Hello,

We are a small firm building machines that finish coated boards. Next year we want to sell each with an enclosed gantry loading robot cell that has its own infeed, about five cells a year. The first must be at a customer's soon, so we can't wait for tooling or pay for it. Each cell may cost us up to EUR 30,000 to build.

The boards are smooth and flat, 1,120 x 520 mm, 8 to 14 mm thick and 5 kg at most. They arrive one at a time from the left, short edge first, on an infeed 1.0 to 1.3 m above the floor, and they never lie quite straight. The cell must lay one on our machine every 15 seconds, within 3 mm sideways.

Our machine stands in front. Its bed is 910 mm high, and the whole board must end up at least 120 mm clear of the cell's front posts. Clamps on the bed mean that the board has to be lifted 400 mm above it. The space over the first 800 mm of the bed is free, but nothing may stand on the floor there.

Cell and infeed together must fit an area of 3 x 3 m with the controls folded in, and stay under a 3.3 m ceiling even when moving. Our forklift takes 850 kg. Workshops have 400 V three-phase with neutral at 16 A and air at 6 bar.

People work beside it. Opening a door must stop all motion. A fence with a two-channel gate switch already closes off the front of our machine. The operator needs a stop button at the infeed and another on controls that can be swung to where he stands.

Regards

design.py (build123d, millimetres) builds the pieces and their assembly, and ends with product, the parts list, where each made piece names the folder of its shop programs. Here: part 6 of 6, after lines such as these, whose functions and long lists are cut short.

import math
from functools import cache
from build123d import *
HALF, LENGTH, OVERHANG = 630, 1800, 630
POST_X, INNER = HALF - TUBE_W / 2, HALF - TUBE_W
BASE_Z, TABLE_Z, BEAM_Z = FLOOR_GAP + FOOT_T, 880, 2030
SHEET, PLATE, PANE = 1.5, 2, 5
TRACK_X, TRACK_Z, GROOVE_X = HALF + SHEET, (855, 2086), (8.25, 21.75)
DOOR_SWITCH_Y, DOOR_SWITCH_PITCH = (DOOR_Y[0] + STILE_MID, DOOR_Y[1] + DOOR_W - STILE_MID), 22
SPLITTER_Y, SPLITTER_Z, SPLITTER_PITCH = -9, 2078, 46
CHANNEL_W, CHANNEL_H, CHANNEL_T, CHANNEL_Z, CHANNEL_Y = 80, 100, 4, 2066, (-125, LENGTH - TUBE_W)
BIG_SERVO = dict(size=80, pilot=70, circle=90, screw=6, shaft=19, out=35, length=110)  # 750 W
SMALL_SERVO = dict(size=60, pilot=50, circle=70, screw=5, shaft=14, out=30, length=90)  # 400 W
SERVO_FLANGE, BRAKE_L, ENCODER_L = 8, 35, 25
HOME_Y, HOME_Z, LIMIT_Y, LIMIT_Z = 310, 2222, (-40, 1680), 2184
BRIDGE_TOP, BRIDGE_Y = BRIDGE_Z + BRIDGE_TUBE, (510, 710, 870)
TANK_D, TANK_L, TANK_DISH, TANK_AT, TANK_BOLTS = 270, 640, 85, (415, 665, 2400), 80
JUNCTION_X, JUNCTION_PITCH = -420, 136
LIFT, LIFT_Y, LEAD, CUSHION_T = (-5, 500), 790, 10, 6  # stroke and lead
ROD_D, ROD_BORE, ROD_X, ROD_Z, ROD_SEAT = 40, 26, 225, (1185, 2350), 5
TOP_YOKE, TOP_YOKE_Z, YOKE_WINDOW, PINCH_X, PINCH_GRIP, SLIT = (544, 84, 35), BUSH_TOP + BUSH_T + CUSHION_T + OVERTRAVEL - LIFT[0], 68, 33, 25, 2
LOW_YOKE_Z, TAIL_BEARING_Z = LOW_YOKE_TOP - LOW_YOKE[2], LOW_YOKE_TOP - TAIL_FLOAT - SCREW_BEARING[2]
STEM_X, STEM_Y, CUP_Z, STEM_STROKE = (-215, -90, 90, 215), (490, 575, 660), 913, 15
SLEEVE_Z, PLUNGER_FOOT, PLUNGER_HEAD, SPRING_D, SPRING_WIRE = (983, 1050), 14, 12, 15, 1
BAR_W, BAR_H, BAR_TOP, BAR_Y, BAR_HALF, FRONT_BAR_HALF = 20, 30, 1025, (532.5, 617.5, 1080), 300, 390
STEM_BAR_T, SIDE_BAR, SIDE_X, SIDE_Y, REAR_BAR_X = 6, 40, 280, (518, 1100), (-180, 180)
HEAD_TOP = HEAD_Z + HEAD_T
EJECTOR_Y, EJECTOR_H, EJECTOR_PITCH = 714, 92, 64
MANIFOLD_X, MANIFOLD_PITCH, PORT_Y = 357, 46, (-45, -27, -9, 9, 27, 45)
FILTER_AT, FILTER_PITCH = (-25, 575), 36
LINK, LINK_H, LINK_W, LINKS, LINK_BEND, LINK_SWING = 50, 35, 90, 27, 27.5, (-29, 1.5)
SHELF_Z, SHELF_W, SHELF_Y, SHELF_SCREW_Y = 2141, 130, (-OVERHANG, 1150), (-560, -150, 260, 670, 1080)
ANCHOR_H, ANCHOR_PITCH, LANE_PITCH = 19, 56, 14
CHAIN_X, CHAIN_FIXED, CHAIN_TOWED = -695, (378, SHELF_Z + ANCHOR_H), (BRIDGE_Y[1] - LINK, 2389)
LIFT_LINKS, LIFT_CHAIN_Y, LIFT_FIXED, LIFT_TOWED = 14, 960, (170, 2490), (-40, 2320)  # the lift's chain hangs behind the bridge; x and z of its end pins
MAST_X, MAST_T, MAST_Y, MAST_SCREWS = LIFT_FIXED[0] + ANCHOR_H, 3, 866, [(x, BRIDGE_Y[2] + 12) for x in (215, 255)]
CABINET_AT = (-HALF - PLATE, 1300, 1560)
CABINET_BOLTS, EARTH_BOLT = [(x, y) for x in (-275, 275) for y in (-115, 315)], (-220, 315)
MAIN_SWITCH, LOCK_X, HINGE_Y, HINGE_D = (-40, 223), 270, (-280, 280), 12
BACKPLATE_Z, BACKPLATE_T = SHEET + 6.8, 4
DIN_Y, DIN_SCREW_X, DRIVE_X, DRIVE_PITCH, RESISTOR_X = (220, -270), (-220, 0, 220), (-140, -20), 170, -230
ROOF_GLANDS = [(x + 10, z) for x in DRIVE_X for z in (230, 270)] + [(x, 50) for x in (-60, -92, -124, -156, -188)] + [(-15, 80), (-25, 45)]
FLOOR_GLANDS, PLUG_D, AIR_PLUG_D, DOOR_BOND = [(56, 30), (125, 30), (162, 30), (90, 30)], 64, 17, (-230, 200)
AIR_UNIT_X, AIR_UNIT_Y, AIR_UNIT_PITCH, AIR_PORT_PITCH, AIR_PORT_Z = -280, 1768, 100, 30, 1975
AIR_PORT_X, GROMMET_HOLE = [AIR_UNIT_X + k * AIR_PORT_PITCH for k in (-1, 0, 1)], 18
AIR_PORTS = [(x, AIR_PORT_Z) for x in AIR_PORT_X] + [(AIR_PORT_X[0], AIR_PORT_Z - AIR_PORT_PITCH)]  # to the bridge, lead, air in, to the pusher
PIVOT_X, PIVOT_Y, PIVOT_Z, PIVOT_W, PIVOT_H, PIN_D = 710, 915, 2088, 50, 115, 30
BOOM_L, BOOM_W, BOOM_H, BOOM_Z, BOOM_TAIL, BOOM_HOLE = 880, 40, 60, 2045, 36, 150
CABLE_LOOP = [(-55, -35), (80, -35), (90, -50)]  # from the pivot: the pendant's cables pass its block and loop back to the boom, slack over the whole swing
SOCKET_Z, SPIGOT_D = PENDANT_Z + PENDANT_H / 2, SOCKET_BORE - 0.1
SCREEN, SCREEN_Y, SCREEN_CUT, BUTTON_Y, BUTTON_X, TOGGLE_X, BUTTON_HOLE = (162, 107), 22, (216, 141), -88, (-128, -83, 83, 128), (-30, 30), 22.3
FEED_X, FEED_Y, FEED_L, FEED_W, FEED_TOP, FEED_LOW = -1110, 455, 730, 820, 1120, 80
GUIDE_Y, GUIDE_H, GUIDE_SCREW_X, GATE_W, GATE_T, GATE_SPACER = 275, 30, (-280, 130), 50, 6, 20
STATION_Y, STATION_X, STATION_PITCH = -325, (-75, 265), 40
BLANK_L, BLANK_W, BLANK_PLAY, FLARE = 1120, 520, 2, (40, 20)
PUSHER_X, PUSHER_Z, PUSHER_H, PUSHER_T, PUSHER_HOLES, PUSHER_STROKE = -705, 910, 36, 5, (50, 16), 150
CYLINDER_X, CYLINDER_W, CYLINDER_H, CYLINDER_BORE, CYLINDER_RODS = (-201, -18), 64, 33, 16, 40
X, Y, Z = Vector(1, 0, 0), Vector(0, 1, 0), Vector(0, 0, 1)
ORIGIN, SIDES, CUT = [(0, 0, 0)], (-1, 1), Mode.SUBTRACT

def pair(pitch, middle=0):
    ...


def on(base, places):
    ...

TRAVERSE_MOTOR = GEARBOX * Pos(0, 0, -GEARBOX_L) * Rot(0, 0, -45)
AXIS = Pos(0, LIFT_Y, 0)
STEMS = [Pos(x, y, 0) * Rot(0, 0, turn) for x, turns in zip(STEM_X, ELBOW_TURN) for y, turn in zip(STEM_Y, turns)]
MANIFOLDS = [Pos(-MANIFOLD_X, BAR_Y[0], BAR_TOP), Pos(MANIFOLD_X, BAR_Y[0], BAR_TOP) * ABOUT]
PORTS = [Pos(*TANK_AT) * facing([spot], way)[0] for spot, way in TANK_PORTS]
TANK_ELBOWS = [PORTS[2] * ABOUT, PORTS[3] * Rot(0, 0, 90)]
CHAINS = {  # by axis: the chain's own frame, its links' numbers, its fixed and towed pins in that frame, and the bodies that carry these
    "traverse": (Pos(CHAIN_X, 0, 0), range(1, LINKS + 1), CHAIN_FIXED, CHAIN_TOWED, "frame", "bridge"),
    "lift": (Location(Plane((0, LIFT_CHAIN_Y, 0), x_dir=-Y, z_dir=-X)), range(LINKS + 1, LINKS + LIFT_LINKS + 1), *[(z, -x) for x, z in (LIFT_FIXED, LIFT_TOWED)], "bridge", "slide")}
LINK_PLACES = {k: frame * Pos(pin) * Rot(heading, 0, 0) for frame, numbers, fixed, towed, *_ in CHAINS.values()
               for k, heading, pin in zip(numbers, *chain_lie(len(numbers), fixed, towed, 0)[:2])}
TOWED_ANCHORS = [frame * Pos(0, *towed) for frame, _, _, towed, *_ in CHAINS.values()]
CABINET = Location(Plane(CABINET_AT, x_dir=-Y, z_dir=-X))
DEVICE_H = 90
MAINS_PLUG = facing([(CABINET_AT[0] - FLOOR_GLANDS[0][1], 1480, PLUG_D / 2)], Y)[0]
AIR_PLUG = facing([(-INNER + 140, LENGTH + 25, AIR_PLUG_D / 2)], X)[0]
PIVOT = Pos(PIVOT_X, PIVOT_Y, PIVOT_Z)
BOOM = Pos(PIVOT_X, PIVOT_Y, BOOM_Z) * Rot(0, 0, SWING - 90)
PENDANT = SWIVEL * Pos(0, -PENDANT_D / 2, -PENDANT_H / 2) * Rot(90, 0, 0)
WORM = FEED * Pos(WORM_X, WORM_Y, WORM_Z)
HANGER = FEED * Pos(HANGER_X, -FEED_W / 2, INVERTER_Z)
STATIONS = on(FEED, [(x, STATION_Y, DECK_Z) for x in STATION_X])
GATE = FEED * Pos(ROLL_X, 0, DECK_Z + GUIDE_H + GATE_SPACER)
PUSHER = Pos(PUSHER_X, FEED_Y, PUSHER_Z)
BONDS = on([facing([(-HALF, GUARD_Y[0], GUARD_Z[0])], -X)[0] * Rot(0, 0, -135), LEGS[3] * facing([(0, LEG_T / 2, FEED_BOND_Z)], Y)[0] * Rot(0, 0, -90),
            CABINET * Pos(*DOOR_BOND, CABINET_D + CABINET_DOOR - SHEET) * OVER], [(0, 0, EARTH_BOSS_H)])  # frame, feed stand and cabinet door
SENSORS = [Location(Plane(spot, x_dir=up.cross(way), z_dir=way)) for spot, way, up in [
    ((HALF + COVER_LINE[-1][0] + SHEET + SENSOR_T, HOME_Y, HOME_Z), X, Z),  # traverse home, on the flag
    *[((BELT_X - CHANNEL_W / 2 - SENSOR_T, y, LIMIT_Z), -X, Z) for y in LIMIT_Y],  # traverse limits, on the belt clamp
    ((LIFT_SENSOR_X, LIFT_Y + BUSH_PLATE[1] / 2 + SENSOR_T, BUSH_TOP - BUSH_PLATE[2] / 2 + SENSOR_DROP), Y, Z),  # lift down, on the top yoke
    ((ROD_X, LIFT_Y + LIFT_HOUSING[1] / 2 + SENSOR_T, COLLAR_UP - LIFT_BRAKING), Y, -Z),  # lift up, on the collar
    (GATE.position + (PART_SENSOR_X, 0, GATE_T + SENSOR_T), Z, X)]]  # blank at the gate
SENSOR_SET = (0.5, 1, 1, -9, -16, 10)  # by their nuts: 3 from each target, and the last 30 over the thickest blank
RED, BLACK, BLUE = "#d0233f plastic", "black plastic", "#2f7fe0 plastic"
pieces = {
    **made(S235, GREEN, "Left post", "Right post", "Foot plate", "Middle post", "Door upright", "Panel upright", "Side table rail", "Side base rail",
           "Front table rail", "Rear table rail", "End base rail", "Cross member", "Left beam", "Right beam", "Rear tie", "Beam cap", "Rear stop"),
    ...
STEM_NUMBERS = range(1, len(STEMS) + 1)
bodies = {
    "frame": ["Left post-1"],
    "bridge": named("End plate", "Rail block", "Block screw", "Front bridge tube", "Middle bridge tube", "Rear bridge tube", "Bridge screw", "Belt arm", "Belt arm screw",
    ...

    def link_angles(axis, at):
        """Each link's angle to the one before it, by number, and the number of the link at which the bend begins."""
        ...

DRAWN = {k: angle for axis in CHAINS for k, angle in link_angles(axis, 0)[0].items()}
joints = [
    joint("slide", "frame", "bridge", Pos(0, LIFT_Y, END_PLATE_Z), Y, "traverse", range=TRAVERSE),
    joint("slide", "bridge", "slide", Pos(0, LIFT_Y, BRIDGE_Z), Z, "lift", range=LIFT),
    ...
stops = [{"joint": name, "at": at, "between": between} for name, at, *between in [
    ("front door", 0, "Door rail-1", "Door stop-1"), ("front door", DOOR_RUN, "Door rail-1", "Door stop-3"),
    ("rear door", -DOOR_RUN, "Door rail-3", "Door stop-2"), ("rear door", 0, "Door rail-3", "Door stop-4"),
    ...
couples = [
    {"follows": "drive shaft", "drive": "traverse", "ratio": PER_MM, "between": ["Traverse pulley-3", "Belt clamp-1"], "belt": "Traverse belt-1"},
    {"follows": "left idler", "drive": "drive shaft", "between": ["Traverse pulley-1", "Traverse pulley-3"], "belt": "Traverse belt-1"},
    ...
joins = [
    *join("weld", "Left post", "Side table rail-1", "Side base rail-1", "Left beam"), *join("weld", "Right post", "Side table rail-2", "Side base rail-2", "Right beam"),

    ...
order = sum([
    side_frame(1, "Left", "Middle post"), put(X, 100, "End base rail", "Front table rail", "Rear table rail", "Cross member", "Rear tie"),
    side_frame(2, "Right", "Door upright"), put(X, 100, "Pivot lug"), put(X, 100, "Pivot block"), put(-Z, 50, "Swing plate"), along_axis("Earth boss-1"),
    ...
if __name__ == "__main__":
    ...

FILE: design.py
    # ======== Cables and hoses
    def run(body, radius, *corners):
        """A cable's way on one body, each corner rounded."""
        spots = [p.position if isinstance(p, Location) else Vector(p) for p in corners]
        legs = [b - a for a, b in zip(spots, spots[1:])]
        room = [leg.length * (0.95 if k in (0, len(legs) - 1) else 0.48) for k, leg in enumerate(legs)]
        ways = [leg.normalized() for leg in legs]
        through = [[body, spots[0], ways[0]]]
        for k, (a, b) in enumerate(zip(ways, ways[1:])):
            tangent = min(radius * math.tan(math.radians(a.get_angle(b)) / 2), *room[k:k + 2])
            through += [[body, spots[k + 1] - a * tangent, a], [body, spots[k + 1] + b * tangent, b]] if tangent > 0.5 else []
        return through + [[body, spots[-1], ways[-1]]]

    def cable(d, finish, *runs):
        return {"d": d, "finish": finish, "through": sum(runs, [])}

    def lead(d, finish, body, *corners):
        return cable(d, finish, run(body, 4 * d, *corners))

    def wire(d, finish, *corners):  # in the cabinet, 30 above its back unless a height is given
        return lead(d, finish, "frame", *on(CABINET, [(*p, 30)[:3] for p in corners]))

    def from_roof(gland, high, plug=None):
        """From a drive's plug, or the device under the gland, out through the roof."""
        x, z = ROOF_GLANDS[gland]
        inside = [(x, TOP, z)] if plug is None else [(x, plug, PLUG_Z), (x, plug, z)]
        return on(CABINET, [*inside, (x, high - CABINET_AT[2], z)])

    def in_links(axis, lane):
        return [[f"link {k}", (LINK_PLACES[k] * Pos(LANE_PITCH * lane, LINK / 2, 0)).position, LINK_PLACES[k].y_axis.direction] for k in CHAINS[axis][1]]

    def by_chain(lane, *corners):
        """Along the shelf and through the traverse's energy chain."""
        x = CHAIN_X + LANE_PITCH * lane
        shelf = [(x, SHELF_Y[1] + 40, ON_SHELF), (x, 620, ON_SHELF), (x, 500, CHAIN_FIXED[1]), (x, *CHAIN_FIXED)]
        return run("frame", 40, *corners, *shelf) + in_links("traverse", lane)

    def by_lift_chain(lane, climb, high, *corners):
        """Up the mast by the corners of climb, down through the lift's energy chain, and off it at the height high."""
        y = LIFT_CHAIN_Y - LANE_PITCH * lane
        return (run("bridge", 40, *climb, (LIFT_FIXED[0], y, climb[-1][2]), (LIFT_FIXED[0], y, LIFT_FIXED[1] + 20)) + in_links("lift", lane)
                + run("slide", 40, (LIFT_TOWED[0], y, LIFT_TOWED[1] + 20), (LIFT_TOWED[0], y, high), *corners))

    def to_slide(lane, gland, plug, high, *corners):
        """From the cabinet through both chains; between them over the junction box, along the rear bridge tube and up the mast."""
        x, y, low, over = CHAIN_X + LANE_PITCH * lane, MAST_Y + 7 - 9 * lane, BRIDGE_TOP + 5, BRIDGE_TOP + 58
        climb = [(x, CHAIN_TOWED[0] + 20, CHAIN_TOWED[1]), (x, y, CHAIN_TOWED[1]), (JUNCTION_X - 80, y, over), (JUNCTION_X + 80, y, over), (JUNCTION_X + 150, y, low),
                 (MAST_X - 5, y, low), (MAST_X - 5, y, OVER_MAST + 12 * lane)]
        return by_chain(lane, *from_roof(gland, ON_SHELF, plug)) + by_lift_chain(-0.5 - lane, climb, high, *corners)

    def towed(lane, *corners):
        return run("bridge", 40, *[(CHAIN_X + LANE_PITCH * lane, y, CHAIN_TOWED[1]) for y in (CHAIN_TOWED[0] + 20, LIFT_Y + 30 - LANE_PITCH * lane)], *corners)

    def round_the_back(gland, z):
        spots = from_roof(gland, z + 30)
        return [*spots, (spots[-1].position.X, LENGTH + 14, z), (480, LENGTH + 14, z), (600, LENGTH + 75, z)]

    def to_pendant(gland, z, lane, *inside):
        """Round the back, past the pivot, and through boom and drop tube, lane beside their middle."""
        foot = BOOM * Pos(BOOM_L, lane, SOCKET_Z - BOOM_Z)
        beside = [(655, y, high - 1.5 * lane) for y, high in ((LENGTH + 75, 2120), (1100, 2120), (1000, 2150))]
        return (run("frame", 28, *round_the_back(gland, z), *beside, *on(PIVOT, [(*p, beside[-1][2] - PIVOT_Z) for p in CABLE_LOOP]))
                + run("boom", 28, *on(BOOM, [(BOOM_HOLE, lane, BOOM_H / 2 + 10), (BOOM_HOLE, lane, 0), (BOOM_L, lane, 0)]), foot * Pos(0, 0, 10))
                + run("pendant", 28, foot, foot * Pos(0, 0, -14), *on(PENDANT, inside)))

    def riser(d, finish, start, y, end, z=42):
        """From the terminal row up to a device on the upper rail."""
        return wire(d, finish, (start, LOW_TOP, z), (start, y, z), (end, y, z), (end, BOTTOM, z))

    def sensor_tail(k):
        return on(SENSORS[k], [(0, 0, SENSOR_SET[k] + z) for z in (34, 60)])

    def cup_hose(k):
        """The left manifold serves the six outer cups and the right one the six inner, so that either ejector alone holds the blank level."""
        column, row = divmod(k, 3)
        side, right = -1 if column in (0, 3) else 1, column > 1
        mouth, out = [p.position for p in on(STEMS[k], [(x, 0, SLEEVE_Z[1] + PLUNGER_HEAD + 14) for x in (10, 60)])]
        port, high = (side * MANIFOLD_X, BAR_Y[0] + PORT_Y[2 * row + right]), HEAD_TOP + (16, 20, 22)[row] + 3 * side + (12, 12, 8)[row] * right
        climb = [(out.X + 90 * side, out.Y, high)] if abs(port[0] - out.X) > 120 else []  # the nearest cups' hoses rise straight to their ports
        return cable(6, BLUE, run("slide", 40, mouth, out, *climb, (*port, high), (*port, BAR_TOP + 24)))

    TOP, BOTTOM = DIN_Y[0] + DEVICE_H / 2, DIN_Y[0] - DEVICE_H / 2
    LOW_TOP, LOW_BOTTOM = DIN_Y[1] + DEVICE_H / 2, DIN_Y[1] - DEVICE_H / 2
    PLUG_Z, ON_SHELF, OVER_RODS, UNDER_YOKE = BACKPLATE_Z + BACKPLATE_T + 175, SHELF_Z + 6, ROD_Z[1] + 65, LOW_YOKE_Z - 37
    OVER_MAST = LIFT_FIXED[1] + 118
    LIFT_PLUGS = [TOP_YOKE_Z + SMALL_SERVO["length"] + z for z in (-14, BRAKE_L + 11)]
    RUBBER, SIGNAL, EARTH, NEUTRAL, SAFETY = "black rubber", "grey plastic", "#7fae2a plastic", "#8fc4ee plastic", "#d9c22e plastic"
    # Supply: 400 V 3N 16 A, IEC 60309 plug, 5 x 2.5 mm2 cord > terminal row > main switch > breakers of 16 A and 6 A.
    # Earth, 4 mm2: terminal row > the cabinet's own M8 stud > its door; terminal row > power supply, frame and feed stand. Door, frame and stand have a bare welded boss each.
    # 230 V drive rail, 7 A (20 A peak on two phases): breaker 1 > two contactors in series > terminal row, with neutral and earth > both servo drives and the feed inverter (2 A).
    # 24 V 5 A rail: one phase by breaker 2 and the phase monitor, and neutral from the terminal row > power supply > safety relay,
    #   and by the fused terminals > motion controller > pendant, sensors, valves and both brakes (2.8 A in all).
    # Traverse motor 4 A, 12 A peak, and its 24 V 0.4 A brake: traverse drive and its brake output, 4 x 1.5 + 2 x 0.5 mm2. Its encoder: the same drive, 3 x 2 x 0.25 mm2.
    # Lift motor 2.8 A, 8 A peak, and its 24 V 0.3 A brake: lift drive and its brake output, 4 x 1 + 2 x 0.5 mm2 in both chains. Its encoder: the same drive, in both chains.
    # Lowering feeds back 180 W, 220 J a full stroke and about 40 W over a cycle: lift drive > braking resistor. The traverse's 55 J go into its drive's own resistor.
    # Feed motor 0.7 A: feed inverter, 4 x 1 mm2. The feed's switch, part sensor, run signal, pusher valve and end switches: inverter box > feed signal cable > terminal row > controller.
    #   The controller's outputs reach the pusher valve's coils by the terminal row and the safety relay's instant contacts. These break the 24 V side, so that an earth fault can't bypass them.
    # Lift end sensors: junction box > chain > controller inputs. Ejector valves and vacuum switches: head cable > left rod > both chains > controller.
    # Home and traverse limit sensors: splitter > controller inputs. Dump valve and pressure switch: controller. Touch panel, start, halt and toggles: pendant cable > controller.
    # Safety relay, two channels in series: both door switches by their cable; the pendant's stop, and the reset, by a cable of their own;
    #   the feed's stop by the feed signal cable and the terminal row. The front is open: the served machine's fence closes it, and its gate switch joins at the terminal row.
    # Stop category 1: the relay's instant contacts cut the pusher valve's coils, stop the feed by the controller and give both drives a quick stop (traverse 46 mm in 0.09 s, lift 8 mm);
    #   0.3 s later its delayed contacts drop safe torque off and both contactors, and both spring brakes close. There is no fan.
    # Each line is a whole cable; the ties that hold them every 300 mm and at the chains' ends are left out
    cables = [
        lead(11, RUBBER, "frame", *on(CABINET, [(FLOOR_GLANDS[0][0], y, FLOOR_GLANDS[0][1]) for y in (LOW_BOTTOM, PLUG_D / 2 - CABINET_AT[2])]), MAINS_PLUG),
        wire(8, RUBBER, (160, LOW_TOP), (160, -150), (160, -150, MAIN_SWITCH[1]), (280, -150, MAIN_SWITCH[1]), (280, MAIN_SWITCH[0] - 24, MAIN_SWITCH[1])),
        wire(8, RUBBER, (280, MAIN_SWITCH[0] + 24, MAIN_SWITCH[1]), (280, 100, MAIN_SWITCH[1]), (200, 100), (200, BOTTOM)),
        wire(4, RUBBER, (182, BOTTOM), (182, 140), (140, 140), (140, BOTTOM)),
        wire(6, RUBBER, (190, TOP), (190, 300), (245, 300), (245, -370, 70), (-140, -370, 70), (-140, -345, 40), (-140, LOW_BOTTOM, 40)),
        wire(6, RUBBER, (-140, LOW_TOP), (-140, -190), (-85, -190), (-85, LOW_TOP)),
        wire(6, RUBBER, (-85, LOW_BOTTOM), (-85, -345), (20, -345), (20, LOW_BOTTOM)),
        *[wire(6, RUBBER, (at, LOW_TOP), (at, y), (x + 10, y, 220), (x + 10, -50, 220), (x + 10, -50, PLUG_Z)) for x, at, y in zip(DRIVE_X, (20, 40), (-170, -140))],
        wire(4, EARTH, (EARTH_BOLT[0], EARTH_BOLT[1] + 21, 15), (EARTH_BOLT[0], 365, 15), (228, 365, 22), (228, -180, 22), (140, -180, 22), (140, LOW_TOP, 22)),
        cable(4, EARTH, run("frame", 40, *on(CABINET, [(EARTH_BOLT[0], EARTH_BOLT[1] + 17, z) for z in (18, 120)]), CABINET * Pos(-270, 380, 280)),
              run("cabinet door", 16, *on(BONDS[2], [(30, 90, 25), (0, 50, 3), (0, 21, 3)]))),
        *[lead(4, EARTH, "frame", *on(CABINET, [(FLOOR_GLANDS[2][0] + x, y, FLOOR_GLANDS[2][1]) for y in (LOW_BOTTOM, (lug * Pos(way)).position.Z - CABINET_AT[2])]), *on(lug, [way, (0, 32, 3), (0, 21, 3)]))
          for lug, x, way in zip(BONDS, pair(5), ((0, 70, 18), (15, 130, 30)))],
        wire(4, RUBBER, (134, TOP), (134, 300), (96, 300), (96, TOP)),
        wire(4, RUBBER, (92, BOTTOM), (92, 140), (55, 140), (55, BOTTOM)),
        wire(4, BLUE, (45, TOP), (45, 300), (0, 300), (0, TOP)),
        wire(4, BLUE, (-25, BOTTOM), (-25, 150), (-65, 150), (-65, BOTTOM)),
        riser(4, NEUTRAL, 112, 145, 44), riser(4, EARTH, 126, 155, 68), riser(4, BLUE, 95, 135, 25),  # power supply: neutral, earth, and 24 V to the fused terminals
        riser(4, BLUE, 52, 105, -120, 20), riser(6, SIGNAL, 70, 100, -80),  # controller: 24 V, and the feed's signals
        riser(6, SAFETY, 82, 125, -15),  # safety relay: the feed's stop, the fence's gate and the pusher valve's coils
        wire(4, SAFETY, (-5, BOTTOM), (-5, 128), (60, 128), (60, -115), (-70, -115), (-70, LOW_TOP)),  # relay to each contactor: coil and feedback
        wire(4, SAFETY, (-32, BOTTOM, 62), (-32, 140, 62), (-80, 140, 62), (-80, -200, 62), (-125, -200, 62), (-125, LOW_TOP, 62)),
        wire(5, SAFETY, (-28, BOTTOM, 80), (-28, 130, 80), (DRIVE_X[0] + 10, 130, 80), (DRIVE_X[0] + 10, DRIVE_PITCH / 2 - 8, 80)),  # relay to each drive: quick stop and safe torque off
        wire(5, SAFETY, (DRIVE_X[1] + 10, BOTTOM, 80), (DRIVE_X[1] + 10, DRIVE_PITCH / 2 - 8, 80)),
        wire(5, RUBBER, (RESISTOR_X + 10, 8 - DRIVE_PITCH / 2, 24), (RESISTOR_X + 10, -110, 24), (DRIVE_X[1] + 10, -110, 110), (DRIVE_X[1] + 10, 8 - DRIVE_PITCH / 2, 110)),  # braking resistor
        *[wire(5, SIGNAL, (at, BOTTOM, 50), (at, 115, 50), (x + 10, 115, 50), (x + 10, DRIVE_PITCH / 2 - 8, 50)) for x, at in zip(DRIVE_X, (-185, -100))],

        lead(9, RUBBER, "frame", *from_roof(0, 2055, 50), *on(TRAVERSE_MOTOR, [(0, y, 14 - BIG_SERVO["length"]) for y in (108, 56)])),
        lead(7, SIGNAL, "frame", *from_roof(1, 2055, 0), *on(TRAVERSE_MOTOR, [(0, y, -11 - BRAKE_L - BIG_SERVO["length"]) for y in (108, 54)])),
        cable(9, RUBBER, to_slide(-1, 2, 50, LIFT_PLUGS[0], *on(AXIS, [(0, y, LIFT_PLUGS[0]) for y in (110, 46)]))),
        cable(7, SIGNAL, to_slide(-2, 3, 0, LIFT_PLUGS[1], *on(AXIS, [(0, y, LIFT_PLUGS[1]) for y in (100, 44)]))),
        cable(7, SIGNAL, to_slide(0, 4, None, OVER_RODS, *on(AXIS, [(-ROD_X, 0, OVER_RODS), (-ROD_X, 0, UNDER_YOKE)]), (25 - SIDE_X, EJECTOR_Y + 20, UNDER_YOKE))),
        lead(5, SIGNAL, "slide", *[(s * (SIDE_X - 39), EJECTOR_Y - 10, HEAD_TOP + 10) for s in SIDES]),
        cable(6, SIGNAL, by_chain(1, *from_roof(5, ON_SHELF)), towed(1, *[(JUNCTION_X - x, BRIDGE_Y[2], BRIDGE_TOP + 25) for x in (110, JUNCTION_PITCH / 2 - 10)])),
        *[lead(4, RUBBER, "bridge", tail, (tail.position.X, BRIDGE_Y[2] + 36, tail.position.Z), (tail.position.X, BRIDGE_Y[2] + 33, z), (JUNCTION_X + 100, BRIDGE_Y[2] + 33, z),
               *[(x, BRIDGE_Y[2] + y, BRIDGE_TOP + 20) for y in (60, 29)])  # tied along the rear bridge tube
          for tail, x, z in zip((sensor_tail(4)[0], sensor_tail(3)[0]), pair(40, JUNCTION_X), pair(6, BRIDGE_TOP - 15))],
        cable(6, "#2a2f58 plastic", run("frame", 150, *sensor_tail(0), (715, 250, 2050), (695, 90, 2025), *[(TRACK_X + x, SPLITTER_Y - 9, SPLITTER_Z) for x in (70, 32)])),
        *[lead(4, "#2a2f58 plastic", "frame", *sensor_tail(k), *along, (484, y, BEAM_Z - 4), (TRACK_X + 12, y, BEAM_Z - 4), (TRACK_X + 12, y, SPLITTER_Z - 19))
          for k, y, along in ((1, LIMIT_Y[0], []), (2, -16, [(484, at, CHANNEL_Z + 4) for at in (LIMIT_Y[1], -16)]))],
        lead(6, SIGNAL, "frame", *round_the_back(6, 2050), (679, LENGTH + 75, 2081), (679, 80, 2081), *[(TRACK_X + x, SPLITTER_Y + 9, SPLITTER_Z) for x in (60, 32)]),
        cable(7, SIGNAL, to_pendant(7, 2040, -3.1, (0, SCREEN_Y + SCREEN_CUT[1] / 2 - 0.2, -30))),
        cable(6, SIGNAL, to_pendant(10, 2020, 3.6, (0, 90, -52), (BUTTON_X[0], 20, -52), (BUTTON_X[0], -40, -35), (BUTTON_X[0], BUTTON_Y + 19, -35))),  # safety relay to stop and reset
        lead(4, SAFETY, "pendant", *on(PENDANT, [(BUTTON_X[0] + 15, BUTTON_Y, -35), (BUTTON_X[1] - 15, BUTTON_Y, -35)])),
        *[lead(2.5, BLUE, "pendant", *on(PENDANT, [(x, BUTTON_Y, -SHEET - deep), (x, BUTTON_Y, -60), (x / 3, 70, -60), (x / 3, 70, -34)]))
          for row, deep in ((BUTTON_X[2:], 46), (TOGGLE_X, 22)) for at in row for x in pair(9, at)],
        lead(6, SIGNAL, "frame", *round_the_back(8, 2030)[:-2], *[(AIR_UNIT_X, y, z) for y, z in ((LENGTH + 30, 2030), (LENGTH + 30, AIR_PORT_Z), (AIR_UNIT_Y + 25, AIR_PORT_Z))]),
        lead(6, SIGNAL, "frame", *round_the_back(9, 2060), *[(668, y, 2060) for y in (LENGTH + 75, DOOR_SWITCH_Y[1] + 18)]),
        lead(6, SIGNAL, "frame", (668, DOOR_SWITCH_Y[1] - 18, 2079), (668, DOOR_SWITCH_Y[0] + 18, 2079)),

        lead(10, RUBBER, "frame", *on(CABINET, [(FLOOR_GLANDS[1][0], y, FLOOR_GLANDS[1][1]) for y in (LOW_BOTTOM, -760)]), *on(HANGER, [(220, 960, -165), (220, 150, -120), (147, 150, -120)])),
        lead(8, SIGNAL, "frame", *on(CABINET, [(FLOOR_GLANDS[3][0], y, FLOOR_GLANDS[3][1]) for y in (LOW_BOTTOM, -745)]), *on(HANGER, [(205, 975, -150), (205, 150, -85), (147, 150, -85)])),
        lead(8, RUBBER, "frame", *on(HANGER, [(147, 150, -45), (185, 150, -45)]), *on(WORM, [(-115, -150, -30), (-115, -88, -30)])),
        lead(5, RUBBER, "frame", *on(PUSHER, [(CYLINDER_X[0] + x, 0, -32) for x in (5, -80)]), *on(HANGER, [(90, y, -70) for y in (410, 195)])),
        cable(10, RUBBER, run("frame", 40, *on(STATIONS[0], [(-34, 0, 20), (-310, 0, 20), (-310, 0, -170)])),
              run("frame", 150, *on(HANGER, [(-225, 85, -20), (-225, 85, -60), (-245, -20, -170), (-230, -25, -440), (10, -15, -440), (10, 80, -360), (10, 80, -296)]))),
        lead(6, RUBBER, "frame", STATIONS[0] * Pos(34, 0, 8), STATIONS[1] * Pos(-34, 0, 8)),
        lead(5, RUBBER, "frame", *sensor_tail(5), *on(GATE, [(12, -70, 80), (12, -130, GATE_T + 3), (12, STATION_Y, GATE_T + 3)]), *on(STATIONS[1], [(70, 0, 35), (34, 0, 35)])),

        # Air, 6 bar: plug > service unit > chain > receiver > lift chain > right rod > filter > two ejectors, and service unit > pusher valve; vacuum: ejectors > manifolds > cups.
        lead(10, BLUE, "frame", AIR_PLUG, *[(-POST_X, LENGTH + 25, z) for z in (AIR_PLUG_D / 2, AIR_PORT_Z - 30)],
             *[(AIR_PORT_X[2], y, AIR_PORT_Z) for y in (LENGTH + 85, AIR_UNIT_Y + 25)]),
        cable(10, BLUE, by_chain(2, *[(AIR_PORT_X[0], y, AIR_PORT_Z) for y in (AIR_UNIT_Y + 25, LENGTH + 55)],
                                 *[(-650, y, z) for y, z in ((LENGTH + 55, AIR_PORT_Z), (1690, AIR_PORT_Z), (1620, ON_SHELF), (1300, ON_SHELF))]),
              towed(2, (-420, LIFT_Y, 2330), (-350, 570, BRIDGE_TOP + 15), *on(TANK_ELBOWS[1], [(125, 0, 14), (10, 0, 14)]))),
        cable(10, BLUE, by_lift_chain(-1.5, [*on(TANK_ELBOWS[0], [(10, 0, 14), (TANK_AT[0] - MAST_X - 55, 0, 14)]), (MAST_X + 55, LIFT_CHAIN_Y + 1.5 * LANE_PITCH, OVER_MAST)], OVER_RODS + 5,
                                      *on(AXIS, [(ROD_X, 0, OVER_RODS + 5), (ROD_X, 0, UNDER_YOKE)]), (FILTER_AT[0] + 27, FILTER_AT[1] + 23, UNDER_YOKE))),
        lead(6, BLUE, "frame", *[(AIR_PORTS[3][0], y, AIR_PORTS[3][1]) for y in (AIR_UNIT_Y + 25, LENGTH + 36)], *[(15 - HALF, LENGTH + 36, z) for z in (1900, 760)],
             *[(-HALF - 30, y, 760) for y in (LENGTH, FEED_Y)], *on(PUSHER, [(CYLINDER_X[0] + 45, 0, z) for z in (760 - PUSHER_Z, -CYLINDER_H / 2 - 28)])),
        cable(4, BLUE, run("bridge", 120, *on(PORTS[0], [(0, -7.5, 16), (0, -105, 70), (0, -320, -4)]))),  # the safety valve's blow-off tube
        *[lead(8, BLUE, "slide", *[(x, y, HEAD_TOP + 68) for x, y in ((FILTER_AT[0] + s * 35, FILTER_AT[1]), (s * 130, FILTER_AT[1]), (s * 180, EJECTOR_Y), (s * (SIDE_X - 39), EJECTOR_Y))])
          for s in SIDES],
        cable(10, BLUE, run("slide", 70, (-SIDE_X - 39, EJECTOR_Y, HEAD_TOP + 80), (-MANIFOLD_X - 20, EJECTOR_Y, HEAD_TOP + 80), *on(MANIFOLDS[0], [(0, -150, 140), (0, -150, 13), (0, -50, 13)]))),
        cable(10, BLUE, run("slide", 36, (SIDE_X + 39, EJECTOR_Y, HEAD_TOP + 80), *[(MANIFOLD_X, EJECTOR_Y, z) for z in (HEAD_TOP + 80, BAR_TOP + 13)], MANIFOLDS[1] * Pos(0, -50, 13))),
        *[cup_hose(k) for k in range(len(STEMS))],
    ]

    # ======== One cycle. A blank, 8 to 14 thick and 5 kg at most, runs off the feed under the raised head, and the pusher drives it into the stops.
    def travel(axis, start, end, seconds):
        """An axis's run, with its energy chain rolling along link by link; the links in the bend find their own angles."""
        moves, step = [], {"traverse": 2 * LINK, "lift": LINK}[axis]
        marks = sorted((at for at in range(min(start, end) + 1, max(start, end)) if at % step == 0 and at), reverse=end < start) + [end]
        for at in marks:
            angles, bend = link_angles(axis, at)
            links = {f"link {k}": angle - DRAWN[k] for k, angle in angles.items() if not bend + 2 < k < bend + 7}
            moves.append({"move": {axis: at, **links}, "seconds": seconds / len(marks) * (1.6 if at in (marks[0], end) else 1), "steady": True})
        return moves

    PICK = FEED_Y - STEM_Y[1]
    product = {
        "name": "Gantry loading robot cell",
        "yearly": 5,
        "pieces": pieces,
        "bodies": bodies,
        "joins": joins,
        "joints": joints,
        "stops": stops,
        "couples": couples,
        "loops": [{"between": [f"link {numbers[-1]}", tower], "at": anchor.position, "axis": frame.x_axis.direction}
                  for (frame, numbers, *_, tower), anchor in zip(CHAINS.values(), TOWED_ANCHORS)],
        "springs": [{"copy": f"Stem spring-{k}", "from": ["slide", place.position + Z * SLEEVE_Z[0]], "to": [f"stem {k}", place.position + Z * (CUP_Z + PLUNGER_FOOT)]}
                    for k, place in zip(STEM_NUMBERS, STEMS)],
        "drives": [  # 2.4 N m x 8 x 0.9 on 25.5 mm pulleys; 1.27 N m x 0.9 on a 10 mm lead; the drives limit the peaks to what belts and couplings bear
            {"joint": "traverse", "by": ["Traverse stator-1", "Traverse rotor-1"], "rated": 670, "peak": 1200, "speed": 1000, "brake": True},
            {"joint": "lift", "by": ["Lift stator-1", "Lift rotor-1"], "rated": 710, "peak": 2000, "speed": 400, "brake": True},
            {"joint": "feed", "by": ["Feed gearmotor-1", "Feed output-1"], "rated": 9.5, "peak": 15, "speed": 540},
            {"joint": "pusher", "by": ["Pusher cylinder-1", "Pusher rod-1"], "rated": 90, "peak": 120, "speed": 400}],  # 6 bar on a 16 bore, in and out
        "tools": [{"on": "Middle bar-1", "at": (0, STEM_Y[1], CUP_Z - 17), "payload_kg": 5}],
        "cables": cables,
        "order": order,
        "show": [*travel("lift", 0, 300, 0.75), {"move": {"feed": 360}, "seconds": 0.7, "steady": True},
                 {"move": {"pusher": -BLANK_L / 2 - PUSHER_X}, "seconds": 0.5}, {"move": {"pusher": 0}, "seconds": 0.4}, *travel("traverse", 0, PICK, 0.15),
                 *travel("lift", 300, LIFT[0], 0.75), *travel("lift", LIFT[0], 100, 0.25), *travel("traverse", PICK, -980, 0.9),
                 *travel("lift", 100, 30, 0.2), *travel("lift", 30, 100, 0.2), *travel("traverse", -980, 0, 1), *travel("lift", 100, 0, 0.25)],
        "spec": {"grams": 700000, "volts": 400, "watts": 1500,
                 "flows": [{"of": "air", "bar": 6, "in": (TANK_ELBOWS[1] * Pos(19, 0, 14)).position, "out": (TANK_ELBOWS[0] * Pos(19, 0, 14)).position, "bore": 7}]},
    }
